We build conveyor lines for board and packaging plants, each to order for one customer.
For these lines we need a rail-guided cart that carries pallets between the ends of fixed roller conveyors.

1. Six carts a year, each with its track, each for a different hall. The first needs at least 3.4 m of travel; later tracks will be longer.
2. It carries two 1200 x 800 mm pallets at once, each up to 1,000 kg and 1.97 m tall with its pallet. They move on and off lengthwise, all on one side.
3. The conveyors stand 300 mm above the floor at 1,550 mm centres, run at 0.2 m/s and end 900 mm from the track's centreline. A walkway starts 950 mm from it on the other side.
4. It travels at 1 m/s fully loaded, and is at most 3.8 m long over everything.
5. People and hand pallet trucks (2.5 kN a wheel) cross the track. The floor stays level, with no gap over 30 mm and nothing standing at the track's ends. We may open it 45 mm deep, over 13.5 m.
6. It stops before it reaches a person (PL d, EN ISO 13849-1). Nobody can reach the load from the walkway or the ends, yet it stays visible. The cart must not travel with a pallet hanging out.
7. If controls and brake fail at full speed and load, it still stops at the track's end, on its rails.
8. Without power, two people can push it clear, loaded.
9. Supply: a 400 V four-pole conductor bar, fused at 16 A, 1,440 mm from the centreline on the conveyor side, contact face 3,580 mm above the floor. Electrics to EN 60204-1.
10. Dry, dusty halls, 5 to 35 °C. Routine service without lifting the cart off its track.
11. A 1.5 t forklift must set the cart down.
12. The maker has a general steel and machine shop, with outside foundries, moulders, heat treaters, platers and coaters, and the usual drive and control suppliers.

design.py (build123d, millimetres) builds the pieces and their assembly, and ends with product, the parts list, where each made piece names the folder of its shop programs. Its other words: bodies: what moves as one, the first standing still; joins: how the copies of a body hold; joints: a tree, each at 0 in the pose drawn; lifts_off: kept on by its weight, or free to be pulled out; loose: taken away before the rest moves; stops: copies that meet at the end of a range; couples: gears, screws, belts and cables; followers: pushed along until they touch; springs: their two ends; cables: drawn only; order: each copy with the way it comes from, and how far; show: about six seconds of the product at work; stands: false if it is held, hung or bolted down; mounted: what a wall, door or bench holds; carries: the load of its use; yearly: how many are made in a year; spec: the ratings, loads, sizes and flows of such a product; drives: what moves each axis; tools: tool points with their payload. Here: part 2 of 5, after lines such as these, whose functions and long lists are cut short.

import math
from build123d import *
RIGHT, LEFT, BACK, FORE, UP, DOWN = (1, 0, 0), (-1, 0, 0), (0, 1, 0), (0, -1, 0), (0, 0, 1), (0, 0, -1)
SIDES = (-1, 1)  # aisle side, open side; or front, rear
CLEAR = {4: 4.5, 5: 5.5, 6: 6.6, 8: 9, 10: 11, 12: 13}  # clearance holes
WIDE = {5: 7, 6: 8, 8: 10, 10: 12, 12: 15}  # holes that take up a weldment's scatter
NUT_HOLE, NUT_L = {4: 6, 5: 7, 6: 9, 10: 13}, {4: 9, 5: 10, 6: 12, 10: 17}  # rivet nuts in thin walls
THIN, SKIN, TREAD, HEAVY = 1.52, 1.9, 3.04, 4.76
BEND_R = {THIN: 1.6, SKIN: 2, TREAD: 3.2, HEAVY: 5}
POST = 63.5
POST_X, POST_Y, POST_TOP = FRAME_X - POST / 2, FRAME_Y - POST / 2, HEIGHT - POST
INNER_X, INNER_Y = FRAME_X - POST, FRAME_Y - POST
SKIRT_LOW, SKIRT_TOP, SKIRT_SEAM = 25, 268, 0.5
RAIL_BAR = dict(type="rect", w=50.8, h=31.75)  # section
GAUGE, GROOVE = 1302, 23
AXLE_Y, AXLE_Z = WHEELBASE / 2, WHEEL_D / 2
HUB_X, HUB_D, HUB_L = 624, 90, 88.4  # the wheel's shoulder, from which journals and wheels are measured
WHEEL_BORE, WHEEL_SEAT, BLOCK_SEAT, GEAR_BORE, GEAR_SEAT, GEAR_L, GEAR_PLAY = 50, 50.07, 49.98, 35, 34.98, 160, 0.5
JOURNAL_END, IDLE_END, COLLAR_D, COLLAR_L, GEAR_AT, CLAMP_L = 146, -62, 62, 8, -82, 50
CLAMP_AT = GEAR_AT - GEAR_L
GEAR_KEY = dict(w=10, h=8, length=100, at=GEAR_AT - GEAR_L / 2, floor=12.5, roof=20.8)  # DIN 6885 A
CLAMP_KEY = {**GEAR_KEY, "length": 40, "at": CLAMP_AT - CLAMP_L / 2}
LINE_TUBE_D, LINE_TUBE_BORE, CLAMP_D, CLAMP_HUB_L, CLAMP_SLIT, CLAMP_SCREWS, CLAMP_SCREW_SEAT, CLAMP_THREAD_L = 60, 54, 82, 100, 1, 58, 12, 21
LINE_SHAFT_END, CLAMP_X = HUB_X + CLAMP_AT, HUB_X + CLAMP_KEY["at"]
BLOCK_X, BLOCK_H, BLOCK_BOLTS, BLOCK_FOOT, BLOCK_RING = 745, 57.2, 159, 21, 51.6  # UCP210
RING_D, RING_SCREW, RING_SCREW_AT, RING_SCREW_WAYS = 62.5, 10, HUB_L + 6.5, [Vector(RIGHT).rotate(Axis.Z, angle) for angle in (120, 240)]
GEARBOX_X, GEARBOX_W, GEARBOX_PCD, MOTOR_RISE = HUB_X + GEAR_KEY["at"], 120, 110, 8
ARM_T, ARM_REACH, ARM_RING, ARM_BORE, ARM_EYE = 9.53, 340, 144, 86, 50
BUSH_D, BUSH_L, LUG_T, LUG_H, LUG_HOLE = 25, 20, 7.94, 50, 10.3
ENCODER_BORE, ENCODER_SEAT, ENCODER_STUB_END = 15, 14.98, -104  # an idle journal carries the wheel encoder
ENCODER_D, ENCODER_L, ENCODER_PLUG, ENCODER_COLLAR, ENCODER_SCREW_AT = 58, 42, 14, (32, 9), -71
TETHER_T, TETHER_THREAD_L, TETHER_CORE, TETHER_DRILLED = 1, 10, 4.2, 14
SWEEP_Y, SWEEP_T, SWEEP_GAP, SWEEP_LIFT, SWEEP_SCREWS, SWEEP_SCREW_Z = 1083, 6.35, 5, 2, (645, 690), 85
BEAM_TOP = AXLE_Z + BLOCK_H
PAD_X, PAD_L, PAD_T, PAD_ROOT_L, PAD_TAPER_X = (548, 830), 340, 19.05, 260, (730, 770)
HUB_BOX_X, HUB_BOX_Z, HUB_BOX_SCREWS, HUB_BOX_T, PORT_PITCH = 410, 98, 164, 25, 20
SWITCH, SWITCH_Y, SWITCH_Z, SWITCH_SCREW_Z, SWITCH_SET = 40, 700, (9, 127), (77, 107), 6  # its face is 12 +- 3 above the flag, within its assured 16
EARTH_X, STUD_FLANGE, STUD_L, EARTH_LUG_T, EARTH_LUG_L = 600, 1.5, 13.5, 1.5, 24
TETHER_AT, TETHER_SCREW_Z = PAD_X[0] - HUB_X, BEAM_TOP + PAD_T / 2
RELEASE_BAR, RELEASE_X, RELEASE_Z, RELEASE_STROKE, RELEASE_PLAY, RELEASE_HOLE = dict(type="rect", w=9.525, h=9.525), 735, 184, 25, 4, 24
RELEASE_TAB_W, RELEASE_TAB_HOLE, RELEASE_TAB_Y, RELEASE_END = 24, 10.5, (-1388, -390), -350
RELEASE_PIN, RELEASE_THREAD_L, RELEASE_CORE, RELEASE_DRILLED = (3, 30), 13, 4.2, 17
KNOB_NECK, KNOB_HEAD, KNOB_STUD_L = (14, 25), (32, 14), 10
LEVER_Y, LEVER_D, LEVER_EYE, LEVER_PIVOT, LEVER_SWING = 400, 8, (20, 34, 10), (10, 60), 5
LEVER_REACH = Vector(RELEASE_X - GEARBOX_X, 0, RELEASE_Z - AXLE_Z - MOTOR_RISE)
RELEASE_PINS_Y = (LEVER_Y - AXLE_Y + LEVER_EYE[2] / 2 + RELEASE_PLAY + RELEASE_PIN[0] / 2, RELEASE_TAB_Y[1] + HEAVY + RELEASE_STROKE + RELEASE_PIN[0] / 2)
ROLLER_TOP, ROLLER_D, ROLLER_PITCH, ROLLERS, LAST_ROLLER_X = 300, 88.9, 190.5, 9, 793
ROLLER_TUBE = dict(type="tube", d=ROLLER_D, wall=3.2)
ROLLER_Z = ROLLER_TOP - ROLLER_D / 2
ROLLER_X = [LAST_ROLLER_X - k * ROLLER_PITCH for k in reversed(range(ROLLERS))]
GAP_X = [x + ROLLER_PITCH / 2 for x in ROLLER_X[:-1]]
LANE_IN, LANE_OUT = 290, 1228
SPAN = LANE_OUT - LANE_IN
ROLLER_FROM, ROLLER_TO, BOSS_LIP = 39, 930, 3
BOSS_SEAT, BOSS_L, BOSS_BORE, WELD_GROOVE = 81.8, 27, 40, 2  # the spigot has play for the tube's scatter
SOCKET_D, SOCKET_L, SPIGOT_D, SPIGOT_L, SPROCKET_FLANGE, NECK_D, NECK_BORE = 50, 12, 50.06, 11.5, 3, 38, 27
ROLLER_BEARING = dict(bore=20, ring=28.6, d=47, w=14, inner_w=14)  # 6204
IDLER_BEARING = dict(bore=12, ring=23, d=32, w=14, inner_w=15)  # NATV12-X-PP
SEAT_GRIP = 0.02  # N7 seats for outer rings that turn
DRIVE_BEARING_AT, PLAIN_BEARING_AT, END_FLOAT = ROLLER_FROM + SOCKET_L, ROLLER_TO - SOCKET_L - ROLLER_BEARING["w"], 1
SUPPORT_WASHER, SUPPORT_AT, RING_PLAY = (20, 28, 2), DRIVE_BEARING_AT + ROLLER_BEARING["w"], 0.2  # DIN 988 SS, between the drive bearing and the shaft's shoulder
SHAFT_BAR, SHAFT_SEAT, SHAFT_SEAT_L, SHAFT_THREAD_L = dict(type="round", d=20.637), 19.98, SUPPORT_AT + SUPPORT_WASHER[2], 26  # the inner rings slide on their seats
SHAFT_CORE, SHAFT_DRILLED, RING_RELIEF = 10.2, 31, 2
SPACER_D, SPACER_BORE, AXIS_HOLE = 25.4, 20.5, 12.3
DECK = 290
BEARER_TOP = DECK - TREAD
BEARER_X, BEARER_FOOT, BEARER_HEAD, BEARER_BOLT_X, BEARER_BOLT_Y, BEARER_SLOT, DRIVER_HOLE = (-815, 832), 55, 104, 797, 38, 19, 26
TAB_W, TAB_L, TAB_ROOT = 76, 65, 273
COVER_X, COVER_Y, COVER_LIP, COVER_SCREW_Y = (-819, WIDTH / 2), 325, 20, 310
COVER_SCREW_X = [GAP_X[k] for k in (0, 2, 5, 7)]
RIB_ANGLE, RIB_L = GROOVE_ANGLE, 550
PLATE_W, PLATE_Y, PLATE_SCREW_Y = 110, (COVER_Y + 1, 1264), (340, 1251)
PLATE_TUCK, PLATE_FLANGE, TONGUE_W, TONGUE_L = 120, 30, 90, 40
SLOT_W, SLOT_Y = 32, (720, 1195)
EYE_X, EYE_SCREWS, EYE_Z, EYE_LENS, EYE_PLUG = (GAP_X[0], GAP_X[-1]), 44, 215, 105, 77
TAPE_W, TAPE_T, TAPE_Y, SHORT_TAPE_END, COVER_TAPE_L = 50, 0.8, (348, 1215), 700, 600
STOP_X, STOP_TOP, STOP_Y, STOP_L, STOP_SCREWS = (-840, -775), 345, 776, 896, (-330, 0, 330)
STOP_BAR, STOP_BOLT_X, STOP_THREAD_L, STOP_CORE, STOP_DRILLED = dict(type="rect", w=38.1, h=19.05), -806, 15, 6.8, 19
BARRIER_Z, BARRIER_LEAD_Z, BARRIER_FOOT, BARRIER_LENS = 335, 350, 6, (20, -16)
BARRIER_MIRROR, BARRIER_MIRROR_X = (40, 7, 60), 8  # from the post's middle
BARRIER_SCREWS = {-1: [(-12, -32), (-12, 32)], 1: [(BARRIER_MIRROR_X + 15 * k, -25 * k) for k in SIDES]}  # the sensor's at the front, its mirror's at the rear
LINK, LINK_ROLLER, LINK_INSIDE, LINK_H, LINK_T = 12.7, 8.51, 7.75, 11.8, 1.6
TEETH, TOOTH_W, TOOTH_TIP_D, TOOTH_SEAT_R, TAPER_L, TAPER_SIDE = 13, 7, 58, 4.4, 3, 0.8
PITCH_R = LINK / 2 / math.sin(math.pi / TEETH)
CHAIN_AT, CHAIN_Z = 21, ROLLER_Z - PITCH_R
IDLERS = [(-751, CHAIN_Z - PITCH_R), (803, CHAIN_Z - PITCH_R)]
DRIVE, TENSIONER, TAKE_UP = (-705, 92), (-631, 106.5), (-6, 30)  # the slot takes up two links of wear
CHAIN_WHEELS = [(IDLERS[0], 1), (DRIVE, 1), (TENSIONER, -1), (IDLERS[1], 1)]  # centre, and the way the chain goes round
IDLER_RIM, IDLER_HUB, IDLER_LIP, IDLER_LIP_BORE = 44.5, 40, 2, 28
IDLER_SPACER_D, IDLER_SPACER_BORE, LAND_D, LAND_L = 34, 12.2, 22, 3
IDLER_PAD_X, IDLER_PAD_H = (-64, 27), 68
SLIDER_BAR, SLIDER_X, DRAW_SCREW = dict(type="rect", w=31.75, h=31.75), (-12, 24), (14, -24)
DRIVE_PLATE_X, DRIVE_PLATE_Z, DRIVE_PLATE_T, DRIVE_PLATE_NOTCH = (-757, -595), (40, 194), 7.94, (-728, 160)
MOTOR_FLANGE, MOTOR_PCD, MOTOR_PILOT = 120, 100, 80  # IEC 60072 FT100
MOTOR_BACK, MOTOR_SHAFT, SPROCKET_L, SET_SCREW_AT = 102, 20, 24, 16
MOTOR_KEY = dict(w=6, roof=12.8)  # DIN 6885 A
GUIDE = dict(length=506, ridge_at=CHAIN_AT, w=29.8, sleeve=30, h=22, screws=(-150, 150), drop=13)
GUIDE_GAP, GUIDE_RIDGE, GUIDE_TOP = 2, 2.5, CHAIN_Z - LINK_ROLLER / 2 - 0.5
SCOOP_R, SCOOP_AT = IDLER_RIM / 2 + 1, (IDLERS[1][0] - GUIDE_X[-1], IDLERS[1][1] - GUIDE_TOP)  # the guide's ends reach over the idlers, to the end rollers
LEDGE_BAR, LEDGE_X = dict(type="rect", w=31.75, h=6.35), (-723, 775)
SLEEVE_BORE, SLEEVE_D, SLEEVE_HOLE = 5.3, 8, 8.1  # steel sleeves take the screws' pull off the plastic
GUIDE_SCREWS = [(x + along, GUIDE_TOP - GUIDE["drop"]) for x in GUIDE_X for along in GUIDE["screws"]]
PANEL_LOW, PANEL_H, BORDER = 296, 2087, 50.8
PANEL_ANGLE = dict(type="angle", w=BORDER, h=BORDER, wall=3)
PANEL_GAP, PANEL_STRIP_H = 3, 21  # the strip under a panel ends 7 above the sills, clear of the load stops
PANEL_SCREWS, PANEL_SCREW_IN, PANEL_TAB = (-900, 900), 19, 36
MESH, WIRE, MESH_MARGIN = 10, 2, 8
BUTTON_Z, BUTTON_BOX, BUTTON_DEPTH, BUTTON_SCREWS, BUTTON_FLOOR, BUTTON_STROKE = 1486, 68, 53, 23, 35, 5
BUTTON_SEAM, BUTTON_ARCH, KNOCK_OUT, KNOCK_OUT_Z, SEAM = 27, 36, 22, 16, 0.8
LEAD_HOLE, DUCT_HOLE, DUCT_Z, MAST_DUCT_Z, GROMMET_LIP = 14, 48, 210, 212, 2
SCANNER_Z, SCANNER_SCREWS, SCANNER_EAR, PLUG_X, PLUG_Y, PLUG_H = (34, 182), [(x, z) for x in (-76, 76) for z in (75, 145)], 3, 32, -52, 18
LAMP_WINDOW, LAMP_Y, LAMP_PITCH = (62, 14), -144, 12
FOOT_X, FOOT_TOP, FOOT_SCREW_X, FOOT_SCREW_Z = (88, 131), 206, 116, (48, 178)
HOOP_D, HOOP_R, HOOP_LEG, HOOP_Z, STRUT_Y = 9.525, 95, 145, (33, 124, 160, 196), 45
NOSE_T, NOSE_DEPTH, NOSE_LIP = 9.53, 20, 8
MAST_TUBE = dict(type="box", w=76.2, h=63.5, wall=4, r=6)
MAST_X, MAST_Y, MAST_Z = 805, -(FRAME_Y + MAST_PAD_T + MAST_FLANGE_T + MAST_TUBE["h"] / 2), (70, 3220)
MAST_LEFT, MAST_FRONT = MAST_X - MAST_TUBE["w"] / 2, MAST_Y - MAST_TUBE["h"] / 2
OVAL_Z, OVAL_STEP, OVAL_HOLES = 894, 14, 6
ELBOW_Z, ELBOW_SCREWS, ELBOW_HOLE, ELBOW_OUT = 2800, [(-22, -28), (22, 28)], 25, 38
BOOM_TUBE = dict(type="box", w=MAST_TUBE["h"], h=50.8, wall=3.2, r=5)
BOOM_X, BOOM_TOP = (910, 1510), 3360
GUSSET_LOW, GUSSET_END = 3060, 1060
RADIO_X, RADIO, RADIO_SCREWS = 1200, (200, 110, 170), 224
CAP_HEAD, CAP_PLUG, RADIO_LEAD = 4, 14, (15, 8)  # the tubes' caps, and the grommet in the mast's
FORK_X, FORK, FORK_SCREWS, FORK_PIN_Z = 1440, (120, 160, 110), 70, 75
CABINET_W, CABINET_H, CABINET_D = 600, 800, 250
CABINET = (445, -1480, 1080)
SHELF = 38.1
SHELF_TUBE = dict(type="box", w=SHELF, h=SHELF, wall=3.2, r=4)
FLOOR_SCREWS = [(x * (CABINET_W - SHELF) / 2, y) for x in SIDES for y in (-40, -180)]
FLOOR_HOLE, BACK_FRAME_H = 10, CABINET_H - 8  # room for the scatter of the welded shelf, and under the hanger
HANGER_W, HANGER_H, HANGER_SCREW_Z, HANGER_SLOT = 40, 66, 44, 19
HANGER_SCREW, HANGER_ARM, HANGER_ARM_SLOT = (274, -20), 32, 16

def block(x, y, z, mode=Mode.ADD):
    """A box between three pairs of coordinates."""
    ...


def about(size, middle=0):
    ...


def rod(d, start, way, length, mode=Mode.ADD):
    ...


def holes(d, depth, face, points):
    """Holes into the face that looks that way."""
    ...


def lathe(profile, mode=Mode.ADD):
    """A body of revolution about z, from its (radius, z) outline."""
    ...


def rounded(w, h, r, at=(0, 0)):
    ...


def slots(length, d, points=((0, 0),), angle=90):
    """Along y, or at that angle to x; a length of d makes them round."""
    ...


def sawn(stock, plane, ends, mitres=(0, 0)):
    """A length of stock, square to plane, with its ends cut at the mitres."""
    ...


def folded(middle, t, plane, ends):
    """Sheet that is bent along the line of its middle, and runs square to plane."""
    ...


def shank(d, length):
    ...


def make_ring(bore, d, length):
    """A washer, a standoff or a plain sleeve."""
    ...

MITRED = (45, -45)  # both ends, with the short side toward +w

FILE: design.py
def make_line_shaft():
    """Joins the front journals, along x. Its hubs are half shells, so that it lifts out between them."""
    with BuildPart() as shaft:
        rod(LINE_TUBE_D, (0, 0, 0), RIGHT, LINE_SHAFT_END - CLAMP_HUB_L)
        rod(LINE_TUBE_BORE, (0, 0, 0), RIGHT, LINE_SHAFT_END - CLAMP_HUB_L, Mode.SUBTRACT)
        rod(CLAMP_D, (LINE_SHAFT_END, 0, 0), LEFT, CLAMP_HUB_L)
        holes(GEAR_SEAT, CLAMP_L + 1, RIGHT, [(LINE_SHAFT_END, 0, 0)])
        block((LINE_SHAFT_END - CLAMP_L - 1, LINE_SHAFT_END), about(CLAMP_D), (-CLAMP_SLIT / 2, CLAMP_D / 2), Mode.SUBTRACT)
        holes(10, CLAMP_THREAD_L, UP, [(CLAMP_X, y, 0) for y in about(CLAMP_SCREWS)])
        mirror(about=Plane.YZ)
    return shaft.part


def make_line_shaft_cap():
    with BuildPart() as cap:
        rod(CLAMP_D, (-CLAMP_L / 2, 0, 0), RIGHT, CLAMP_L)
        holes(GEAR_SEAT, CLAMP_L, RIGHT, [(CLAMP_L / 2, 0, 0)])
        block(about(CLAMP_L), about(CLAMP_D), (-CLAMP_D / 2, CLAMP_SLIT / 2), Mode.SUBTRACT)
        block(about(CLAMP_L), about(CLAMP_KEY["w"]), (0, CLAMP_KEY["roof"]), Mode.SUBTRACT)
        for d, floor in ((CLEAR[10], 0), (17, CLAMP_SCREW_SEAT)):
            holes(d, CLAMP_D / 2, DOWN, [(0, y, floor) for y in about(CLAMP_SCREWS)])
    return cap.part


def make_pillow_block():
    """UCP210, hung from its foot and greased for life; the journal lies along x."""
    with BuildPart() as housing:
        extrude(Plane.XY.offset(BLOCK_H - BLOCK_FOOT) * rounded(60, 206, 14), BLOCK_FOOT)
        rod(2 * BLOCK_H - 1, (-20, 0, 0), RIGHT, 40)
        block(about(30), about(2 * BLOCK_H - 6), (0, BLOCK_H))
        holes(63.1, 40, RIGHT, [(20, 0, 0)])
        rod(76.6, (-6.3, 0, 0), RIGHT, 12.6, Mode.SUBTRACT)
        extrude(Plane.XY.offset(BLOCK_H) * slots(23, 20, [(0, y) for y in about(BLOCK_BOLTS)]), -BLOCK_FOOT, mode=Mode.SUBTRACT)
    return housing.part


def make_block_ring():
    """The insert's inner ring with its balls; two set screws in its long end lock it to the journal."""
    with BuildPart() as ring:
        rod(RING_D, (0, 0, HUB_L), UP, BLOCK_RING)
        rod(76, (0, 0, BLOCK_X - HUB_X - 6), UP, 12)
        holes(WHEEL_BORE, BLOCK_RING, DOWN, [(0, 0, HUB_L)])
        for way in RING_SCREW_WAYS:
            rod(RING_SCREW, (0, 0, RING_SCREW_AT), way, RING_D / 2, Mode.SUBTRACT)
    return ring.part


def finned(d, start, way, length, fins):
    """A motor's ribbed frame."""
    with BuildSketch(Plane(start, z_dir=way)) as frame:
        Circle(d / 2 - 12)
        with PolarLocations(d / 2 - 8, fins):
            Rectangle(16, 4)
    extrude(frame.sketch, length)


def four_on(pcd):
    return [(pcd / 2 * math.cos(a), pcd / 2 * math.sin(a)) for a in map(math.radians, range(45, 360, 90))]


GEARBOX_SCREWS, MOTOR_SCREWS = four_on(GEARBOX_PCD), four_on(MOTOR_PCD)
LEVER_PLANE = Plane((0, LEVER_Y, MOTOR_RISE), x_dir=LEVER_REACH, z_dir=LEVER_REACH.cross(Vector(BACK)))  # in the travel gearmotor


def make_travel_gearmotor():
    """Helical-bevel gearbox about the x axis, with motor, brake, fan cowl and encoder toward +y."""
    half = GEARBOX_W / 2
    with BuildPart() as unit:
        extrude(Plane.YZ * rounded(200, 164, 30, (18, 2)), half, both=True)
        rod(160, (0, 118, MOTOR_RISE), BACK, 22)  # flange
        finned(176, (0, 140, MOTOR_RISE), BACK, 235, 20)
        rod(174, (0, 375, MOTOR_RISE), BACK, 110)  # cowl over brake and fan
        rod(58, (0, 485, MOTOR_RISE), BACK, 42)  # encoder
        with BuildSketch(LEVER_PLANE) as slot:  # the brake's lever swings in it
            for angle in (0, -LEVER_SWING):
                Rectangle(90, LEVER_D + 0.1, rotation=angle, align=(Align.MIN, Align.CENTER))
        extrude(slot.sketch, LEVER_D / 2 + 0.2, both=True, mode=Mode.SUBTRACT)
        with Locations(LEVER_PLANE):
            Cylinder(LEVER_PIVOT[0] / 2 + 0.05, LEVER_PIVOT[1] + 0.2, mode=Mode.SUBTRACT)
        block((-140, -70), (190, 310), about(90, MOTOR_RISE))  # terminal box
        rod(24, (-140, 250, MOTOR_RISE), LEFT, 22)
        rod(14, (0, 60, 84), UP, 12)  # breather
        holes(50.2, GEARBOX_W, RIGHT, [(half, 0, 0)])
        rod(130.4, (-20.2, 0, 0), RIGHT, 40.4, Mode.SUBTRACT)
        holes(10, 20, LEFT, [(-half, y, z) for y, z in GEARBOX_SCREWS])
    return unit.part


def make_hollow_shaft():
    """The gearbox's output, with its last wheel."""
    with BuildPart() as shaft:
        rod(50, (0, 0, GEAR_AT - GEAR_PLAY / 2), DOWN, GEAR_L - GEAR_PLAY)
        rod(130, (0, 0, GEARBOX_X - HUB_X - 20), UP, 40)
        holes(GEAR_BORE, GEAR_L, UP, [(0, 0, GEAR_AT)])
        block((0, GEAR_KEY["roof"]), about(GEAR_KEY["w"]), (CLAMP_AT, GEAR_AT), Mode.SUBTRACT)
    return shaft.part


def make_brake_lever():
    """The travel brake's hand release, along x from its pivot. A pull toward -y lifts the brake; let go, the brake's springs put it back."""
    (bore, eye, t), reach = LEVER_EYE, LEVER_REACH.length
    with BuildPart() as lever:
        Cylinder(LEVER_PIVOT[0] / 2, LEVER_PIVOT[1])
        rod(LEVER_D, (0, 0, 0), RIGHT, reach)
        rod(eye, (reach, -t / 2, 0), BACK, t)
        holes(bore, t, FORE, [(reach, -t / 2, 0)])
    return lever.part


def make_release_rod():
    """Lies along y. Its first cross pin draws the brake's lever, and its second ends the stroke at the rear tab."""
    side, front = RELEASE_BAR["w"], RELEASE_TAB_Y[0]
    with BuildPart() as bar:
        sawn(RELEASE_BAR, Plane.ZX, (front, RELEASE_END))
        holes(RELEASE_PIN[0], side, RIGHT, [(side / 2, y, 0) for y in RELEASE_PINS_Y])
        for d, depth in ((5, RELEASE_THREAD_L), (RELEASE_CORE, RELEASE_DRILLED)):
            holes(d, depth, FORE, [(0, front, 0)])
    return bar.part


def make_release_knob():
    (neck, neck_l), (head, head_l) = KNOB_NECK, KNOB_HEAD
    with BuildPart() as knob:
        lathe([(0, neck_l + head_l), (head / 2, neck_l + head_l), (head / 2, neck_l), (neck / 2, neck_l), (neck / 2, 0), *shank(5, KNOB_STUD_L)])
        fillet(knob.edges().filter_by(GeomType.CIRCLE).filter_by(lambda edge: math.isclose(edge.radius, head / 2)), 5)
    return knob.part


def make_wheel_encoder():
    """Rides on its hub, in the journal's sizes; a sprung tether to the bearing pad keeps it from turning."""
    face, screw = TETHER_AT - TETHER_T, TETHER_SCREW_Z - AXLE_Z
    with BuildPart() as encoder:
        rod(ENCODER_D, (0, 0, face), DOWN, ENCODER_L)
        rod(14, (0, 0, face - ENCODER_L), DOWN, ENCODER_PLUG)  # keyed M12 plug
        block((0, screw + 8), about(24), (face, TETHER_AT))
        holes(CLEAR[5], TETHER_T, UP, [(screw, 0, TETHER_AT)])
        holes(20.1, 34, UP, [(0, 0, TETHER_AT)])
        rod(44.2, (0, 0, face - 14.9), DOWN, 4.2, Mode.SUBTRACT)
    return encoder.part


def make_encoder_hub():
    """The encoder's hollow shaft with its disc; a set screw in its collar holds it on the stub."""
    collar, collar_l = ENCODER_COLLAR
    mouth, face = ENCODER_SCREW_AT + collar_l / 2, TETHER_AT - TETHER_T
    with BuildPart() as hub:
        rod(collar, (0, 0, mouth), DOWN, collar_l)
        rod(20, (0, 0, mouth), DOWN, mouth - ENCODER_STUB_END + 4)
        rod(44, (0, 0, face - 15), DOWN, 4)
        holes(ENCODER_BORE, mouth - ENCODER_STUB_END + 2, UP, [(0, 0, mouth)])
        rod(4, (0, 0, ENCODER_SCREW_AT), LEFT, collar / 2, Mode.SUBTRACT)
    return hub.part


def make_torque_arm():
    """Drawn flat, about the axle."""
    lean = math.asin((ARM_RING - ARM_EYE) / 2 / ARM_REACH)
    edge = [(x - d / 2 * math.sin(lean), d / 2 * math.cos(lean)) for x, d in ((0, ARM_RING), (-ARM_REACH, ARM_EYE))]
    with BuildPart() as arm:
        with BuildSketch():
            Circle(ARM_RING / 2)
            Polygon(*edge, *[(x, -y) for x, y in reversed(edge)], align=None)
            with Locations((-ARM_REACH, 0)):
                Circle(ARM_EYE / 2)
                Circle(BUSH_D / 2, mode=Mode.SUBTRACT)
            Circle(ARM_BORE / 2, mode=Mode.SUBTRACT)
            with Locations(*GEARBOX_SCREWS):
                Circle(CLEAR[10] / 2, mode=Mode.SUBTRACT)
        extrude(amount=ARM_T / 2, both=True)
    return arm.part


def make_arm_bush():
    with BuildPart() as bush:
        Cylinder(BUSH_D / 2 + 0.02, BUSH_L - 4)
        Cylinder(8, BUSH_L)
        Hole(10.1 / 2)
    return bush.part


def make_sweep():
    """Drawn flat, from the rail's running edge; its tongue clears the groove."""
    left, right, top = SWEEP_GAP - GROOVE, RAIL_BAR["w"] + 6, SWEEP_SCREW_Z + 25
    with BuildPart() as sweep_plate:
        with BuildSketch():
            Polygon((left, -10), (-SWEEP_GAP, -10), (-SWEEP_GAP, SWEEP_LIFT), (right, SWEEP_LIFT), (right, top), (left, top), align=None)
            with Locations(*[(x - GAUGE / 2, SWEEP_SCREW_Z) for x in SWEEP_SCREWS]):
                SlotOverall(19, CLEAR[8], rotation=90, mode=Mode.SUBTRACT)
        extrude(amount=SWEEP_T / 2, both=True)
    return sweep_plate.part


def make_track_switch():
    """Looks down at a flag in the floor; its slots set the gap."""
    low, top = SWITCH_Z
    with BuildPart() as switch:
        extrude(Plane.XY.offset(low) * rounded(SWITCH, SWITCH, 3, (0, SWITCH / 2)), top - low)
        rod(14, (0, SWITCH / 2, top), UP, 12)  # keyed M12 plug
        for d, depth in ((CLEAR[5], SWITCH), (10, SWITCH - 20)):
            extrude(Plane.XZ.offset(-SWITCH) * slots(d + SWITCH_SET, d, [(0, z) for z in SWITCH_SCREW_Z]), depth, dir=FORE, mode=Mode.SUBTRACT)
    return switch.part


def make_sensor_box():
    with BuildPart() as box:
        extrude(Plane.XZ * rounded(HUB_BOX_SCREWS + 16, 50, 6), -(HUB_BOX_T - 5))
        for k in range(-3, 4):
            rod(14, (k * PORT_PITCH, HUB_BOX_T - 5, 0), BACK, 12)  # keyed M12 sockets with their plugs
        holes(CLEAR[5], HUB_BOX_T, FORE, [(x, 0, 0) for x in about(HUB_BOX_SCREWS)])
    return box.part


def make_earth_stud():
    with BuildPart() as stud:
        rod(14, (0, 0, 0), UP, STUD_FLANGE)
        rod(6, (0, 0, 0), UP, STUD_L)
    return stud.part


def make_earth_lug():
    with BuildPart() as lug:
        rod(13, (0, 0, 0), UP, EARTH_LUG_T)
        block((0, 14), about(8), (0, EARTH_LUG_T))
        rod(7.6, (EARTH_LUG_L, 0, 4), LEFT, 14)
        holes(6.4, EARTH_LUG_T, DOWN, [(0, 0, 0)])
    return lug.part


# ---------------------------------------------------------------- rollers and chain drive
def sprocket_outline():
    """Seats for the chain's rollers, the first on the x axis, with flanks struck from the seats beside them."""
    half = math.pi / TEETH
    flank = LINK - TOOTH_SEAT_R
    seat, neighbour = Vector(PITCH_R, 0), Vector(PITCH_R, 0).rotate(Axis.Z, 360 / TEETH)
    foot = seat + (neighbour - seat).normalized() * TOOTH_SEAT_R
    tip = Vector(TOOTH_TIP_D / 2, 0).rotate(Axis.Z, math.degrees(2 * half - math.acos((PITCH_R ** 2 + TOOTH_TIP_D ** 2 / 4 - flank ** 2) / (PITCH_R * TOOTH_TIP_D))))
    other = lambda p: Vector(p.X, -p.Y)
    with BuildSketch() as outline:
        with BuildLine():
            for k in range(TEETH):
                this, after = (lambda p, n=n: p.rotate(Axis.Z, n * 360 / TEETH) for n in (k, k + 1))
                RadiusArc(this(other(tip)), this(other(foot)), -flank)
                RadiusArc(this(other(foot)), this(foot), TOOTH_SEAT_R)
                RadiusArc(this(foot), this(tip), -flank)
                RadiusArc(this(tip), after(other(tip)), -TOOTH_TIP_D / 2)
        make_face()
    return outline.sketch


def sprocket_rim(z):
    """The teeth, from z upward; their tapered tips lead the chain in."""
    extrude(Plane.XY.offset(z) * sprocket_outline(), TOOTH_W, dir=UP)
    root, beyond = TOOTH_TIP_D / 2 - TAPER_L, TOOTH_TIP_D / 2 + TAPER_L
    for face, way in ((z, 1), (z + TOOTH_W, -1)):
        lathe([(root, face), (beyond, face), (beyond, face + 2 * way * TAPER_SIDE)], Mode.SUBTRACT)


def make_roller_tube():
    with BuildPart() as tube:
        sawn(ROLLER_TUBE, Plane.XY, (ROLLER_FROM + BOSS_LIP, ROLLER_TO - BOSS_LIP))
    return tube.part


def boss_outside():
    """From the end of the spigot, over the groove for the weld, to the lip's outer face, which is z = 0."""
    seat, rim, end = BOSS_SEAT / 2, ROLLER_D / 2 - 0.2, BOSS_LIP + BOSS_L
    return [(seat - 1, end), (seat, end - 2), (seat, BOSS_LIP), (rim - WELD_GROOVE, BOSS_LIP), (rim, BOSS_LIP - WELD_GROOVE), (rim, 0.5), (rim - 0.5, 0)]


def boss_inside():
    """From the lip's face: the socket for a sprocket, and behind it the bearing's seat."""
    socket, seat = SOCKET_D / 2, (ROLLER_BEARING["d"] - SEAT_GRIP) / 2
    return [(socket + 0.5, 0), (socket, 0.5), (socket, SOCKET_L), (seat + 0.5, SOCKET_L), (seat, SOCKET_L + 0.5), (seat, SOCKET_L + ROLLER_BEARING["w"])]

def make_plain_boss():
    """One is welded into each end of the tube."""
    with BuildPart() as boss:
        lathe([*boss_outside(), *boss_inside(), (BOSS_BORE / 2, boss_inside()[-1][1]), (BOSS_BORE / 2, BOSS_LIP + BOSS_L)])
    return boss.part


TEETH_AT = CHAIN_AT - TOOTH_W / 2 - ROLLER_FROM


def sprocket_spigot():
    """From the end of the knurled spigot to the rim of the flange, whose inner face is z = 0."""
    return [(SPIGOT_D / 2 - 0.5, SPIGOT_L), (SPIGOT_D / 2, SPIGOT_L - 1), (SPIGOT_D / 2, 0), (TOOTH_TIP_D / 2, 0)]


def make_sprocket_boss():
    """Pressed into a plain boss, in front of the bearing. When its teeth are worn, it is pulled and the roller stays."""
    with BuildPart() as boss:
        lathe([*sprocket_spigot(), (TOOTH_TIP_D / 2, -SPROCKET_FLANGE), (NECK_D / 2, -SPROCKET_FLANGE), (NECK_D / 2, TEETH_AT), (0, TEETH_AT), (0, SPIGOT_L)])
        sprocket_rim(TEETH_AT)
        holes(NECK_BORE, SPIGOT_L - TEETH_AT, UP, [(0, 0, SPIGOT_L)])
        holes(BOSS_BORE, RING_RELIEF, UP, [(0, 0, SPIGOT_L)])
    return boss.part


def shaft_seat():
    """From the end of the shaft, over a tapered lead-in, to the shoulder."""
    return [(SHAFT_SEAT / 2 - 0.17, 0), (SHAFT_SEAT / 2, 1), (SHAFT_SEAT / 2, SHAFT_SEAT_L)]


def make_roller_shaft():
    """Stands still; its ends are ground to slide in the bearings."""
    half = [*shaft_seat(), (SHAFT_BAR["d"] / 2, SHAFT_SEAT_L)]
    with BuildPart() as shaft:
        lathe([(0, 0), *half, *[(r, SPAN - z) for r, z in reversed(half)], (0, SPAN)])
        for face, z in ((DOWN, 0), (UP, SPAN)):
            holes(12, SHAFT_THREAD_L, face, [(0, 0, z)])
            holes(SHAFT_CORE, SHAFT_DRILLED, face, [(0, 0, z)])
    return shaft.part


# The drive bearing is located between the long spacer and the support washer; the other bearing floats
LONG_SPACER, SHORT_SPACER = DRIVE_BEARING_AT - RING_PLAY, SPAN - PLAIN_BEARING_AT - ROLLER_BEARING["w"] - END_FLOAT
IDLER_SPACER = CHAIN_AT - IDLER_BEARING["inner_w"] / 2


def make_roller_spacer(length):
    return make_ring(SPACER_BORE, SPACER_D, length)


def make_idler_spacer(length):
    """A wide collar with a land that touches the bearing's inner ring only."""
    with BuildPart() as spacer:
        rod(IDLER_SPACER_D, (0, 0, 0), UP, length - LAND_L)
        rod(LAND_D, (0, 0, 0), UP, length)
        Hole(IDLER_SPACER_BORE / 2)
    return spacer.part


def make_idler():
    """A plain hardened rim that runs between the chain's plates; z = 0 is the chain's middle. Its lip lies between bearing and spacer, and keeps it on."""
    half, seat = IDLER_BEARING["w"] / 2, (IDLER_BEARING["d"] - SEAT_GRIP) / 2
    with BuildPart() as idler:
        rod(IDLER_HUB, (0, 0, half), DOWN, 2 * half + IDLER_LIP)
        Cylinder(IDLER_RIM / 2, TOOTH_W)
        holes(IDLER_LIP_BORE, 2 * half + IDLER_LIP, UP, [(0, 0, half)])
        holes(2 * seat, 2 * half, UP, [(0, 0, half)])
        chamfer(idler.edges().group_by(Axis.Z)[-1].sort_by(SortBy.RADIUS)[0], 0.3)
    return idler.part


def make_drive_sprocket():
    with BuildPart() as sprocket:
        sprocket_rim(0)
        rod(NECK_D, (0, 0, 0), UP, SPROCKET_L)
        holes(MOTOR_SHAFT, SPROCKET_L, DOWN, [(0, 0, 0)])
        chamfer(sprocket.edges().filter_by(GeomType.CIRCLE).filter_by(lambda edge: math.isclose(edge.radius, MOTOR_SHAFT / 2)), 0.5)
        block((0, MOTOR_KEY["roof"]), about(MOTOR_KEY["w"]), (0, SPROCKET_L), Mode.SUBTRACT)
        holes(6, NECK_D / 2, BACK, [(0, NECK_D / 2, SET_SCREW_AT)])
    return sprocket.part


def chain_runs():
    """The straight runs in the x-z plane, as (start, end): the top run first, then on round the loop."""
    runs = []
    for (a, way_a), (b, way_b) in zip(CHAIN_WHEELS[-1:] + CHAIN_WHEELS, CHAIN_WHEELS):
        a, b = Vector(a), Vector(b)
        along = (b - a).normalized().rotate(Axis.Z, -math.degrees(math.asin((way_b - way_a) * PITCH_R / (b - a).length)))
        outward = along.rotate(Axis.Z, -90) * PITCH_R
        runs.append((a + outward * way_a, b + outward * way_b))
    return runs


def chain_line():
    runs = chain_runs()
    with BuildLine() as line:
        for (start, end), (onward, _) in zip(runs, runs[1:] + runs):
            Line(start, end)
            TangentArc(end, onward, tangent=end - start)
    return line.edges()


def chain_pins():
    """The middle of each chain roller; one lies under each roller sprocket. On a wheel, a link spans one tooth."""
    runs, legs = chain_runs(), []
    for (start, end), (onward, _), (centre, way) in zip(runs, runs[1:] + runs, CHAIN_WHEELS):
        centre = Vector(centre)
        wrap = way * math.degrees(math.atan2(*tuple(onward - centre)[1::-1]) - math.atan2(*tuple(end - centre)[1::-1])) % 360
        legs.append(((end - start).length / LINK, lambda f, a=start, b=end: a + (b - a) * f))
        legs.append((wrap * TEETH / 360, lambda f, c=centre, a=end, turn=way * wrap: c + (a - c).rotate(Axis.Z, turn * f)))
    total, pins = sum(links for links, _ in legs), []
    for k in range(round(total)):
        at = ((IDLERS[1][0] - LAST_ROLLER_X) / LINK + k) % total
        for links, point in legs:
            if at <= links:
                pins.append(point(at / links))
                break
            at -= links
    return pins


def make_chain():
    """Lies in the x-y plane: x across the car, y upward."""
    pins, inside = chain_pins(), LINK_INSIDE / 2
    with BuildPart() as chain:
        with BuildSketch(Plane.XY.offset(inside)):
            trace(chain_line(), line_width=LINK_H - 2)
        extrude(amount=LINK_T, dir=UP)
        with BuildSketch(Plane.XY.offset(inside + LINK_T)):
            add([Pos((a + b) / 2) * Rot(Z=math.degrees(math.atan2((b - a).Y, (b - a).X))) * rounded(LINK + LINK_H - 1, LINK_H, LINK_H / 2 - 0.5) for a, b in zip(pins[::2], pins[1::2])])
        extrude(amount=LINK_T, dir=UP)
        mirror(about=Plane.XY)
        with Locations(*pins):
            Cylinder(LINK_ROLLER / 2, LINK_INSIDE)
    return chain.part


def make_chain_guide(guide):
    """Its ridge is z = 0 and runs between the chain's plates; it is screwed on by the face y = 0."""
    with BuildPart() as strip:
        block(about(guide["length"]), (0, guide["w"]), (-guide["h"], -GUIDE_RIDGE))
        block(about(guide["length"]), about(TOOTH_W, guide["ridge_at"]), (-GUIDE_RIDGE, 0))
        holes(SLEEVE_HOLE, guide["w"], FORE, [(x, 0, -guide["drop"]) for x in guide["screws"]])
        if guide is GUIDE:
            holes(2 * SCOOP_R, guide["w"], FORE, [(k * SCOOP_AT[0], 0, SCOOP_AT[1]) for k in SIDES])
    return strip.part


def make_guide_ledge():
    """Welded to the inner bearer, it carries the chain guides along their whole length."""
    with BuildPart() as ledge:
        sawn(LEDGE_BAR, Plane.YZ, LEDGE_X)
    return ledge.part


def bearer(away, head):
    """A folded bearer whose web meets the rollers at y = 0; foot and head reach that far away from them. Its slots take up the welded frame's width."""
    web, top, low = away * HEAVY / 2, BEARER_TOP - HEAVY / 2, BEAM_TOP + HEAVY / 2
    folded([(away * head, top), (web, top), (web, low), (away * BEARER_FOOT, low)], HEAVY, Plane.YZ, BEARER_X)
    holes(AXIS_HOLE, HEAVY, (0, -away, 0), [(x, 0, ROLLER_Z) for x in ROLLER_X])
    extrude(Plane.XY.offset(BEAM_TOP) * slots(BEARER_SLOT, WIDE[10], [(x * BEARER_BOLT_X, away * BEARER_BOLT_Y) for x in SIDES], 0), HEAVY, mode=Mode.SUBTRACT)


def make_outer_bearer(end):
    with BuildPart() as channel:
        bearer(end, BEARER_HEAD)
        holes(DRIVER_HOLE, HEAVY, UP, [(x * BEARER_BOLT_X, end * BEARER_BOLT_Y, BEARER_TOP) for x in SIDES])
        holes(5, HEAVY, UP, [(x, end * (PLATE_SCREW_Y[1] - LANE_OUT), BEARER_TOP) for x in GAP_X])
        holes(5, HEAVY, (0, -end, 0), [(x, 0, EYE_Z) for eye in EYE_X for x in about(EYE_SCREWS, eye)])
        if end < 0:
            holes(RELEASE_HOLE, HEAVY, BACK, [(RELEASE_X, 0, RELEASE_Z)])
    return channel.part


def make_inner_bearer(end):
    """Tabs between the sprockets carry the infill plates and the centre cover."""
    edges = [BEARER_X[0], *[x for gap in GAP_X for x in about(TAB_W, gap)], BEARER_X[1]]
    face = (0, end, 0)
    with BuildPart() as channel:
        bearer(-end, -TAB_L)
        for between in zip(edges[::2], edges[1::2]):
            block(between, (-TAB_L, TAB_L), (TAB_ROOT, DECK), Mode.SUBTRACT)
        holes(5, HEAVY, UP, [(x, end * (PLATE_SCREW_Y[0] - LANE_IN), BEARER_TOP) for x in GAP_X])
        holes(5, HEAVY, UP, [(x, end * (COVER_SCREW_Y - LANE_IN), BEARER_TOP) for x in COVER_SCREW_X])
        holes(AXIS_HOLE, HEAVY, face, [(x, 0, z) for x, z in IDLERS])
        holes(5, HEAVY, face, [(x, 0, z) for x, z in GUIDE_SCREWS])
        holes(CLEAR[8], HEAVY, DOWN, [(TENSIONER[0] + DRAW_SCREW[0], end * DRAW_SCREW[1], BEAM_TOP)])
    return channel.part


def make_idler_pad():
    """Drawn flat, about the bolt. Behind the bearer's web, it spreads the chain's pull."""
    with BuildPart() as pad:
        extrude(rounded(IDLER_PAD_X[1] - IDLER_PAD_X[0], IDLER_PAD_H, 8, (sum(IDLER_PAD_X) / 2, 0)), PAD_T / 2, both=True)
        Hole(12 / 2)
    return pad.part


def make_tension_block():
    """The nut of the tensioner's bolt, which lies along z. The draw screw lifts it, finger-tight, before that bolt clamps it."""
    side, (x, out) = SLIDER_BAR["w"], DRAW_SCREW
    with BuildPart() as slider:
        sawn(SLIDER_BAR, Plane.YZ, SLIDER_X)
        holes(12, side, UP, [(0, 0, side / 2)])
        holes(8, side, BACK, [(x, side / 2, out + side / 2)])
    return slider.part


def make_drive_plate():
    """Drawn flat: x across the car, y upward. The gearmotor comes out with its sprocket on, through the pilot's hole."""
    (left, right), (low, top), (notch_x, notch_z) = DRIVE_PLATE_X, DRIVE_PLATE_Z, DRIVE_PLATE_NOTCH
    with BuildPart() as plate:
        with BuildSketch() as outline:
            Polygon((left, low), (right, low), (right, top), (notch_x, top), (notch_x, notch_z), (left, notch_z), align=None)
            fillet(outline.vertices(), 8)
            with Locations(DRIVE):
                Circle(MOTOR_PILOT / 2 + 0.2, mode=Mode.SUBTRACT)
                with Locations(*MOTOR_SCREWS):
                    Circle(CLEAR[6] / 2, mode=Mode.SUBTRACT)
            with Locations((TENSIONER[0], TENSIONER[1] + sum(TAKE_UP) / 2)):
                SlotCenterToCenter(TAKE_UP[1] - TAKE_UP[0], 12.5, rotation=90, mode=Mode.SUBTRACT)
        extrude(amount=DRIVE_PLATE_T / 2, both=True)
    return plate.part


def make_lane_gearmotor():
    """Right-angle gearbox with its flange at z = 0; motor, brake and cowl lie toward +x."""
    with BuildPart() as unit:
        extrude(rounded(100, 100, 12), -MOTOR_BACK - 54)
        rod(MOTOR_FLANGE, (0, 0, 0), DOWN, 14)
        rod(MOTOR_PILOT, (0, 0, 0), UP, 3)
        rod(104, (50, 0, -MOTOR_BACK), RIGHT, 40)
        finned(132, (90, 0, -MOTOR_BACK), RIGHT, 150, 16)
        rod(130, (240, 0, -MOTOR_BACK), RIGHT, 105)  # cowl over brake and fan
        rod(LEVER_D, (275, 30, -MOTOR_BACK), DOWN, 120)  # the brake's hand release, under the centre cover, where no pallet stands
        block((115, 215), about(90), (-MOTOR_BACK - 112, -MOTOR_BACK - 50))  # terminal box
        rod(22, (215, 0, -MOTOR_BACK - 90), RIGHT, 20)
        holes(25.2, 63, UP, [(0, 0, 3)])
        rod(70.4, (0, 0, -50.2), UP, 20.4, Mode.SUBTRACT)
        holes(6, 16, UP, [(x, y, 0) for x, y in MOTOR_SCREWS])
    return unit.part


def make_lane_motor_shaft():
    """The gearbox's output, with its wheel and its fitted key."""
    shoulder = CHAIN_AT - TOOTH_W / 2
    with BuildPart() as shaft:
        rod(25, (0, 0, shoulder), DOWN, shoulder + 58)
        rod(70, (0, 0, -50), UP, 20)
        rod(MOTOR_SHAFT - 0.02, (0, 0, shoulder), UP, SPROCKET_L)
        block((0, MOTOR_KEY["roof"] - 0.3), about(MOTOR_KEY["w"] - 0.02), (shoulder + 2, shoulder + SPROCKET_L - 2))
    return shaft.part


def make_photocell():
    """On its bracket at y = 0; it looks up through a slot in the deck, at the pallet's outer runner."""
    with BuildPart() as cell:
        extrude(Plane.XZ * rounded(EYE_SCREWS + 14, 30, 4), -2)
        block((-12, -10), (2, EYE_PLUG), about(30))
        block(about(24), (2, EYE_PLUG), (-15, -13))
        block(about(24), (EYE_PLUG - 16, EYE_LENS + 16), (-15, 55))
        rod(16, (0, EYE_LENS, 55), UP, 4)  # lens
        rod(14, (0, EYE_PLUG, -15), DOWN, 12)  # keyed M12 plug
        holes(CLEAR[5], 2, FORE, [(x, 0, 0) for x in about(EYE_SCREWS)])
    return cell.part


def make_light_barrier():
    """On the front post's face y = 0. Its beam runs along the open edge, at the height of a pallet's runners."""
    x, z = BARRIER_LENS
    with BuildPart() as sensor:
        extrude(Plane.XZ * rounded(44, 84, 3), -BARRIER_FOOT)
        extrude(Plane.XY.offset(-32) * rounded(20, 46, 3, (x, 23)), 64)
        block((-8, x), (0, 16), about(20, BARRIER_LEAD_Z - BARRIER_Z))  # plug
        rod(14, (x, 46, z), BACK, 2)  # lens
        rod(LEAD_HOLE - 0.4, (0, 0, BARRIER_LEAD_Z - BARRIER_Z), FORE, 6)  # the cable's bush, through the post's wall
        holes(7, 6, FORE, [(0, -6, BARRIER_LEAD_Z - BARRIER_Z)])
        holes(CLEAR[4], BARRIER_FOOT, FORE, [(at, 0, up) for at, up in BARRIER_SCREWS[-1]])
    return sensor.part


def make_barrier_reflector():
    """On the rear post's face y = 0."""
    w, t, h = BARRIER_MIRROR
    with BuildPart() as reflector:
        extrude(Plane.XZ * rounded(w, h, 2, (BARRIER_MIRROR_X, 0)), t)
        holes(CLEAR[4], t, BACK, [(x, 0, z) for x, z in BARRIER_SCREWS[1]])
    return reflector.part


# ---------------------------------------------------------------- deck
def make_infill_plate(slotted):
    """Its top is z = 0. The edges tuck under, 4 clear of the rollers."""
    r, tuck = BEND_R[TREAD] + TREAD / 2, math.radians(PLATE_TUCK)
    corner = PLATE_W / 2 - TREAD / 2 - r + r * math.tan(tuck / 2)
    tip = (corner + PLATE_FLANGE * math.cos(tuck), -TREAD / 2 - PLATE_FLANGE * math.sin(tuck))
    with BuildPart() as plate:
        folded([(-tip[0], tip[1]), (-corner, -TREAD / 2), (corner, -TREAD / 2), tip], TREAD, Plane.XZ, (TONGUE_L - PLATE_Y[1], -PLATE_Y[0]))
        block(about(TONGUE_W), PLATE_Y, (-TREAD, 0))
        holes(WIDE[5], TREAD, UP, [(0, y, 0) for y in PLATE_SCREW_Y])
        if slotted:
            extrude(rounded(SLOT_W, SLOT_Y[1] - SLOT_Y[0], 5, (0, sum(SLOT_Y) / 2)), -TREAD, mode=Mode.SUBTRACT)
    return plate.part


def make_centre_cover():
    """Its lips close the chains off at both sides; it is notched round the middle post."""
    left, right = COVER_X[0] + TREAD / 2, COVER_X[1] - TREAD / 2
    with BuildPart() as cover:
        folded([(left, -COVER_LIP), (left, -TREAD / 2), (right, -TREAD / 2), (right, -COVER_LIP)], TREAD, Plane.XZ, (-COVER_Y, COVER_Y))
        block((COVER_X[0], 2 - INNER_X), about(POST + 4), (-COVER_LIP, 0), Mode.SUBTRACT)
        holes(WIDE[5], TREAD, UP, [(x, end * COVER_SCREW_Y, 0) for x in COVER_SCREW_X for end in SIDES])
    return cover.part


def make_cover_rib():
    with BuildPart() as rib:
        sawn(RIB_ANGLE, Plane.YZ, about(RIB_L))
    return rib.part


def make_grip_strip(length):
    """Anti-slip grit tape, for those who step on the deck to service it."""
    with BuildPart() as strip:
        block(about(TAPE_W), about(length), (0, TAPE_T))
    return strip.part


def make_load_stop():
    """Stands on the aisle sill and on three posts, and closes the gap to the first roller to 4 mm; its bolts are at x = 0."""
    heel, face = STOP_X[0] - STOP_BOLT_X, STOP_X[1] - STOP_BOLT_X - HEAVY / 2
    with BuildPart() as stop:
        folded([(heel, HEAVY / 2), (face, HEAVY / 2), (face, STOP_TOP - SKIRT_TOP)], HEAVY, Plane.XZ, about(STOP_L))
        holes(WIDE[8], HEAVY, DOWN, [(0, y, 0) for y in STOP_SCREWS])
    return stop.part


# ---------------------------------------------------------------- mesh panels
def make_panel_bar(length):
    """One side of a border: the face lies in y = 0, and the other leg reaches into the cage."""
    with BuildPart() as bar:
        sawn(PANEL_ANGLE, Plane.XY, about(length), MITRED)
    return bar.part


def make_panel_strip(length):
    """Welded under a panel's lower rail, flush with its face, it keeps hands out; its top is z = 0."""
    with BuildPart() as strip:
        block(about(length), (0, TREAD), (-PANEL_STRIP_H, 0))
    return strip.part


def make_panel_lug():
    """Drawn flat, about the screw. Welded inside a stile, it meets the post's tab."""
    with BuildPart() as lug:
        block((PANEL_SCREW_IN + PANEL_GAP - PANEL_TAB, PANEL_SCREW_IN - PANEL_ANGLE["wall"]), about(PANEL_TAB), (-LUG_T, 0))
        holes(8, LUG_T, UP, [(0, 0, 0)])
    return lug.part


def make_mesh(width):
    """Upright wires lie on the back of the border's face, the outermost along the stiles; level wires lie behind them."""
    w, h, y = width - 2 * MESH_MARGIN, PANEL_H - 2 * MESH_MARGIN, PANEL_ANGLE["wall"] + WIRE / 2
    wires = []
    for plane, length, across, offset in ((Plane.XY, h, width + 2 * MESH, lambda k: (k, y, 0)), (Plane.YZ, w, PANEL_H, lambda k: (0, y + WIRE, k))):
        with BuildPart() as wire:
            with BuildSketch(plane):
                Circle(WIRE / 2)
            extrude(amount=length / 2, both=True)
        count = int((across - 2 * BORDER) // MESH) + 1
        wires += [Pos(offset((k - (count - 1) / 2) * MESH)) * wire.solid() for k in range(count)]
    return Compound(wires)


# ---------------------------------------------------------------- scanners, guards and stop buttons
def make_scanner():
    """The housing: a tall back, the head over the window and the foot under it. It looks toward -y."""
    low, top = SCANNER_Z
    with BuildPart() as scanner:
        with BuildSketch(Plane.YZ):
            Polygon((-24, low), (-24, top), (-66, top), (-84, top - 70), (-84, low), align=None)
        extrude(amount=69, both=True)
        extrude(Plane.XY.offset(top - 66) * rounded(108, 120, 6, (0, -100)), 66)
        extrude(Plane.XY.offset(low) * rounded(108, 120, 6, (0, -100)), 20)
        extrude(Plane.XY.offset(top) * rounded(*LAMP_WINDOW, 3, (0, LAMP_Y)), 1.5, dir=DOWN, mode=Mode.SUBTRACT)
        for k in range(-2, 3):
            rod(6, (k * LAMP_PITCH, LAMP_Y, top - 1.5), UP, 1.2)  # status lamps
    return scanner.part


def make_scanner_window():
    low, top = SCANNER_Z
    with BuildPart() as window:
        with Locations((0, -102, low + 20)):
            Cone(54, 40, top - low - 86, align=(Align.CENTER, Align.CENTER, Align.MIN))
        split(bisect_by=Plane.XZ.offset(84))
    return window.part


def make_scanner_mount():
    """The tilting bracket behind the housing, and the two plugs on top."""
    low, top = SCANNER_Z
    with BuildPart() as mount:
        extrude(Plane.XZ * rounded(166, 110, 5, (0, 110)), SCANNER_EAR)
        block(about(132), (-24, 0), (low + 12, top + 4))
        for x in SIDES:
            extrude(Plane.XY.offset(top) * rounded(52, 46, 8, (x * PLUG_X, PLUG_Y + 7)), PLUG_H)
        rod(16, (-PLUG_X, PLUG_Y, top + PLUG_H), UP, 22)
        holes(CLEAR[5], SCANNER_EAR, BACK, [(x, 0, z) for x, z in SCANNER_SCREWS])
    return mount.part


def make_guard_foot():
    """Drawn flat, about the line of its bolts; turned over for the other side."""
    with BuildPart() as foot:
        extrude(rounded(FOOT_X[1] - FOOT_X[0], FOOT_TOP - SKIRT_LOW, 3, (sum(FOOT_X) / 2 - FOOT_SCREW_X, (FOOT_TOP + SKIRT_LOW) / 2)), HEAVY / 2, both=True)
        holes(CLEAR[8], HEAVY, UP, [(0, z, HEAVY / 2) for z in FOOT_SCREW_Z])
    return foot.part


def make_guard_hoop():
    with BuildPart() as hoop:
        with BuildLine():
            Line((-HOOP_R, 0), (-HOOP_R, -HOOP_LEG))
            ThreePointArc((-HOOP_R, -HOOP_LEG), (0, -HOOP_LEG - HOOP_R), (HOOP_R, -HOOP_LEG))
            Line((HOOP_R, -HOOP_LEG), (HOOP_R, 0))
        with BuildSketch(Plane((-HOOP_R, 0, 0), z_dir=FORE)):
            Circle(HOOP_D / 2)
        sweep()
    return hoop.part


STRUT_BAR = dict(type="round", d=HOOP_D)


def make_guard_strut():
    with BuildPart() as strut:
        sawn(STRUT_BAR, Plane.XY, (HOOP_Z[0] + HOOP_D / 2, HOOP_Z[1] - HOOP_D / 2))
    return strut.part


def make_guard_nose():
    """Drawn flat: x forward from the hoops' middle line, y upward. Its notches space the three upper hoops."""
    low, top = HOOP_Z[1] - NOSE_LIP, HOOP_Z[-1] + NOSE_LIP
    with BuildPart() as nose:
        with BuildSketch():
            Polygon((0, low), (NOSE_DEPTH - 6, low), (NOSE_DEPTH, low + 6), (NOSE_DEPTH, top - 6), (NOSE_DEPTH - 6, top), (0, top), align=None)
            with Locations(*[(0, z) for z in HOOP_Z[1:]]):
                Circle(HOOP_D / 2 + 0.05, mode=Mode.SUBTRACT)
        extrude(amount=NOSE_T / 2, both=True)
    return nose.part


def button_seams():
    """The joint of lid and base, which arches over a knock-out on either side."""
    with BuildPart() as seams:
        with BuildSketch(Plane.YZ):
            for grow, mode in ((SEAM, Mode.ADD), (0, Mode.SUBTRACT)):
                Rectangle(2 * BUTTON_BOX, BUTTON_SEAM + grow, align=(Align.CENTER, Align.MIN), mode=mode)
                with Locations((0, KNOCK_OUT_Z)):
                    Circle(BUTTON_ARCH / 2 + grow, mode=mode)
            with Locations((0, KNOCK_OUT_Z)):
                Circle(KNOCK_OUT / 2 + SEAM)
                Circle(KNOCK_OUT / 2, mode=Mode.SUBTRACT)
        extrude(amount=BUTTON_BOX, both=True)
        extrude(rounded(BUTTON_BOX - 2 * SEAM, BUTTON_BOX - 2 * SEAM, 6 - SEAM), BUTTON_DEPTH, both=True, mode=Mode.SUBTRACT)
    return seams.part


def make_button_box():
    screws = [(k * BUTTON_SCREWS, k * BUTTON_SCREWS, BUTTON_DEPTH) for k in SIDES]
    with BuildPart() as box:
        extrude(rounded(BUTTON_BOX, BUTTON_BOX, 6), BUTTON_DEPTH)
        fillet(box.edges().group_by(Axis.Z)[-1], 2)
        add(button_seams(), mode=Mode.SUBTRACT)
        holes(CLEAR[4], BUTTON_DEPTH, UP, screws)
        holes(8, BUTTON_DEPTH - BUTTON_FLOOR, UP, screws)
        rod(29, (0, 0, BUTTON_DEPTH), UP, 20 - BUTTON_STROKE)
        rod(16.2, (0, 0, BUTTON_DEPTH), UP, 20, Mode.SUBTRACT)
        rod(22.5, (0, 0, BUTTON_DEPTH), DOWN, BUTTON_STROKE + 3, Mode.SUBTRACT)
        rod(LEAD_HOLE - 0.4, (0, 0, 0), DOWN, 6)  # the cable's bush, through the post's wall
        holes(9, 6, DOWN, [(0, 0, -6)])
    return box.part


def make_button_head():
    with BuildPart() as head:
        lathe([(0, -3), (11.1, -3), (11.1, 0), (8, 0), (8, 20), (14.5, 20), (20, 24), (20, 32), (0, 32)])
        fillet(head.edges().group_by(Axis.Z)[-1], 5)
    return head.part


# ---------------------------------------------------------------- mast
def oval_steps():
    return [OVAL_Z + (k - (OVAL_HOLES - 1) / 2) * OVAL_STEP for k in range(OVAL_HOLES)]


def make_mast():
    w, h, wall = MAST_TUBE["w"], MAST_TUBE["h"], MAST_TUBE["wall"]
    with BuildPart() as mast:
        sawn(MAST_TUBE, Plane.XY, MAST_Z)
        holes(DUCT_HOLE, wall, LEFT, [(-w / 2, 0, z) for z in oval_steps()])  # the oval is a row of overlapping holes
        holes(DUCT_HOLE, wall, BACK, [(POST_X - MAST_X, h / 2, MAST_DUCT_Z)])
        holes(ELBOW_HOLE, wall, FORE, [(0, -h / 2, ELBOW_Z)])
        holes(NUT_HOLE[5], wall, FORE, [(x, -h / 2, ELBOW_Z + z) for x, z in ELBOW_SCREWS])
        holes(NUT_HOLE[6], wall, LEFT, [(-w / 2, 0, CABINET[2] + CABINET_H + HANGER_SCREW_Z)])
    return mast.part


def make_boom():
    h, wall = BOOM_TUBE["h"], BOOM_TUBE["wall"]
    with BuildPart() as boom:
        sawn(BOOM_TUBE, Plane.YZ, BOOM_X)
        holes(NUT_HOLE[6], wall, DOWN, [(x, 0, -h / 2) for x in about(RADIO_SCREWS, RADIO_X)])
        holes(NUT_HOLE[6], wall, UP, [(x, 0, h / 2) for x in about(FORK_SCREWS, FORK_X)])
    return boom.part


def make_tube_cap(tube, grommet=None):
    """Its head lies on the tube's end, which is z = 0."""
    w, h, wall, r = tube["w"], tube["h"], tube["wall"], tube["r"]
    with BuildPart() as cap:
        extrude(rounded(w - 1, h - 1, r), CAP_HEAD)
        extrude(rounded(w - 2 * wall + 0.04, h - 2 * wall + 0.04, r - wall), -CAP_PLUG)
        block(about(w - 2 * wall - 5), about(h - 2 * wall - 5), (-CAP_PLUG, 0), Mode.SUBTRACT)
        if grommet:
            holes(6.5, CAP_HEAD, DOWN, [(*grommet, 0)])
    return cap.part


def make_gusset():
    """Drawn flat: x across the car, y upward. It rises at 45 degrees from the mast to the boom."""
    left, right, top = MAST_LEFT + 10, MAST_LEFT + MAST_TUBE["w"] - 10, BOOM_TOP - 10
    with BuildPart() as gusset:
        with BuildSketch():
            Polygon((left, GUSSET_LOW), (right, GUSSET_LOW), (GUSSET_END, GUSSET_LOW + GUSSET_END - right), (GUSSET_END, top),
                    (left + top - MAST_Z[1], top), (left, MAST_Z[1]), align=None)
        extrude(amount=HEAVY / 2, both=True)
    return gusset.part


SHELF_X = (SHELF - CABINET_W) / 2  # the middle line of the shelf's left rail
SHELF_BARS = {  # ends and mitres, along x
    "rear": ((CABINET[0] - MAST_LEFT, -SHELF_X), (0, -45)),
    "front": ((SHELF_X, -SHELF_X), MITRED),
    "left": ((-SHELF / 2, CABINET_D - SHELF / 2), MITRED),
    "right": ((SHELF / 2 - CABINET_D, 0), (45, 0)),
    "left upright": ((0, BACK_FRAME_H - SHELF / 2), (0, -45)),
    "right upright": ((0, BACK_FRAME_H - SHELF), (0, 0)),
}


def make_shelf_bar(which):
    """The cabinet stands on a shelf, with its back against a frame whose top is a second rear bar."""
    ends, mitres = SHELF_BARS[which]
    with BuildPart() as bar:
        sawn(SHELF_TUBE, Plane.YZ, ends, mitres)
        if which in ("left", "right"):
            holes(NUT_HOLE[6], SHELF_TUBE["wall"], UP, [(y if which == "right" else -y, 0, SHELF / 2) for _, y in FLOOR_SCREWS[:2]])
    return bar.part

def make_hanger():
    """Holds the cabinet's roof, z = 0, to the mast's side, x = 0. It is bolted on once the cabinet stands, and its slots take up what the weldments stray."""
    x, y = CABINET[0] + HANGER_SCREW[0] - MAST_LEFT, CABINET[1] + HANGER_SCREW[1] - MAST_Y
    with BuildPart() as hanger:
        folded([(x - HANGER_ARM / 2, HEAVY / 2), (-HEAVY / 2, HEAVY / 2), (-HEAVY / 2, HANGER_H)], HEAVY, Plane.XZ, about(HANGER_W))
        block(about(HANGER_ARM, x), (y - HANGER_ARM / 2, 0), (0, HEAVY))
        extrude(slots(HANGER_ARM_SLOT, WIDE[6], [(x, y)], 0), HEAVY, mode=Mode.SUBTRACT)
        extrude(Plane.YZ * slots(HANGER_SLOT, WIDE[6], [(0, HANGER_SCREW_Z)]), -HEAVY, mode=Mode.SUBTRACT)
    return hanger.part


def make_fork():
    """Carries the collector; the slots set its height under the conductor bar."""
    y = (FORK[1] - HEAVY) / 2
    with BuildPart() as fork:
        folded([(-y, FORK[2]), (-y, HEAVY / 2), (y, HEAVY / 2), (y, FORK[2])], HEAVY, Plane.YZ, about(FORK[0]))
        holes(CLEAR[6], HEAVY, DOWN, [(x, 0, 0) for x in about(FORK_SCREWS)])
        with BuildSketch(Plane.XZ):
            with Locations(*[(x, FORK_PIN_Z) for x in about(FORK_SCREWS)]):
                SlotCenterToCenter(30, CLEAR[8], rotation=90)
        extrude(amount=FORK[1], both=True, mode=Mode.SUBTRACT)
    return fork.part


def make_collector_springs():
    """The collector's carrier plate and its two leaf-spring loops."""
    inside = FORK[1] / 2 - HEAVY
    with BuildPart() as carrier:
        block(about(100), (-inside, inside), (12, 15))
        for y in SIDES:
            block(about(100), (y * inside, y * (inside - 10)), (-12, 12))
            holes(8, 10, (0, y, 0), [(x, y * inside, 0) for x in about(FORK_SCREWS)])
        with BuildSketch(Plane.XZ):
            with Locations((0, 50)):
                SlotOverall(170, 70)
                SlotOverall(167, 67, mode=Mode.SUBTRACT)
        extrude(amount=inside - 5, both=True)
        block(about(200), about(60), (15, 90), Mode.SUBTRACT)
    return carrier.part


def make_collector():
    """The trolley: four carbon brushes, for three phases and earth, between two pairs of guide wheels."""
    with BuildPart() as trolley:
        extrude(Plane.XY.offset(85) * rounded(84, 210, 8), 36)
        for k in range(4):
            block(about(6, 14 * (k - 1.5)), about(64), (121, 146))
        for x in SIDES:
            for y in SIDES:
                rod(44, (x * 21 - 4, y * 72, 122), RIGHT, 8)
    return trolley.part


def make_radio_box():
    w, d, h = RADIO
    with BuildPart() as box:
        extrude(rounded(w, d, 8), -h)
        block(about(RADIO_SCREWS + 20), about(40), (-3, 0))
        rod(12, (60, 0, -h), DOWN, 90)  # aerial
        holes(CLEAR[6], 3, UP, [(x, 0, 0) for x in about(RADIO_SCREWS)])
    return box.part


def make_elbow():
    """A flanged conduit elbow, on the face y = 0; it opens upward."""
    with BuildPart() as elbow:
        extrude(Plane.XZ * rounded(66, 80, 8), 6)
        rod(44, (0, 0, 0), FORE, ELBOW_OUT + 18)
        fillet(elbow.edges().group_by(Axis.Y)[0], 12)
        rod(26, (0, -ELBOW_OUT, 0), UP, 55)
        rod(ELBOW_HOLE - 0.4, (0, 0, 0), BACK, 6)  # the cable's bush, through the mast's wall
        holes(22, ELBOW_OUT + 14, BACK, [(0, 6, 0)])
        holes(21, 55, UP, [(0, -ELBOW_OUT, 55)])
        block(about(12), (-ELBOW_OUT, -14), (0, 20.5), Mode.SUBTRACT)  # room for the cable's bend
        holes(CLEAR[5], 6, BACK, [(x, 0, z) for x, z in ELBOW_SCREWS])
    return elbow.part
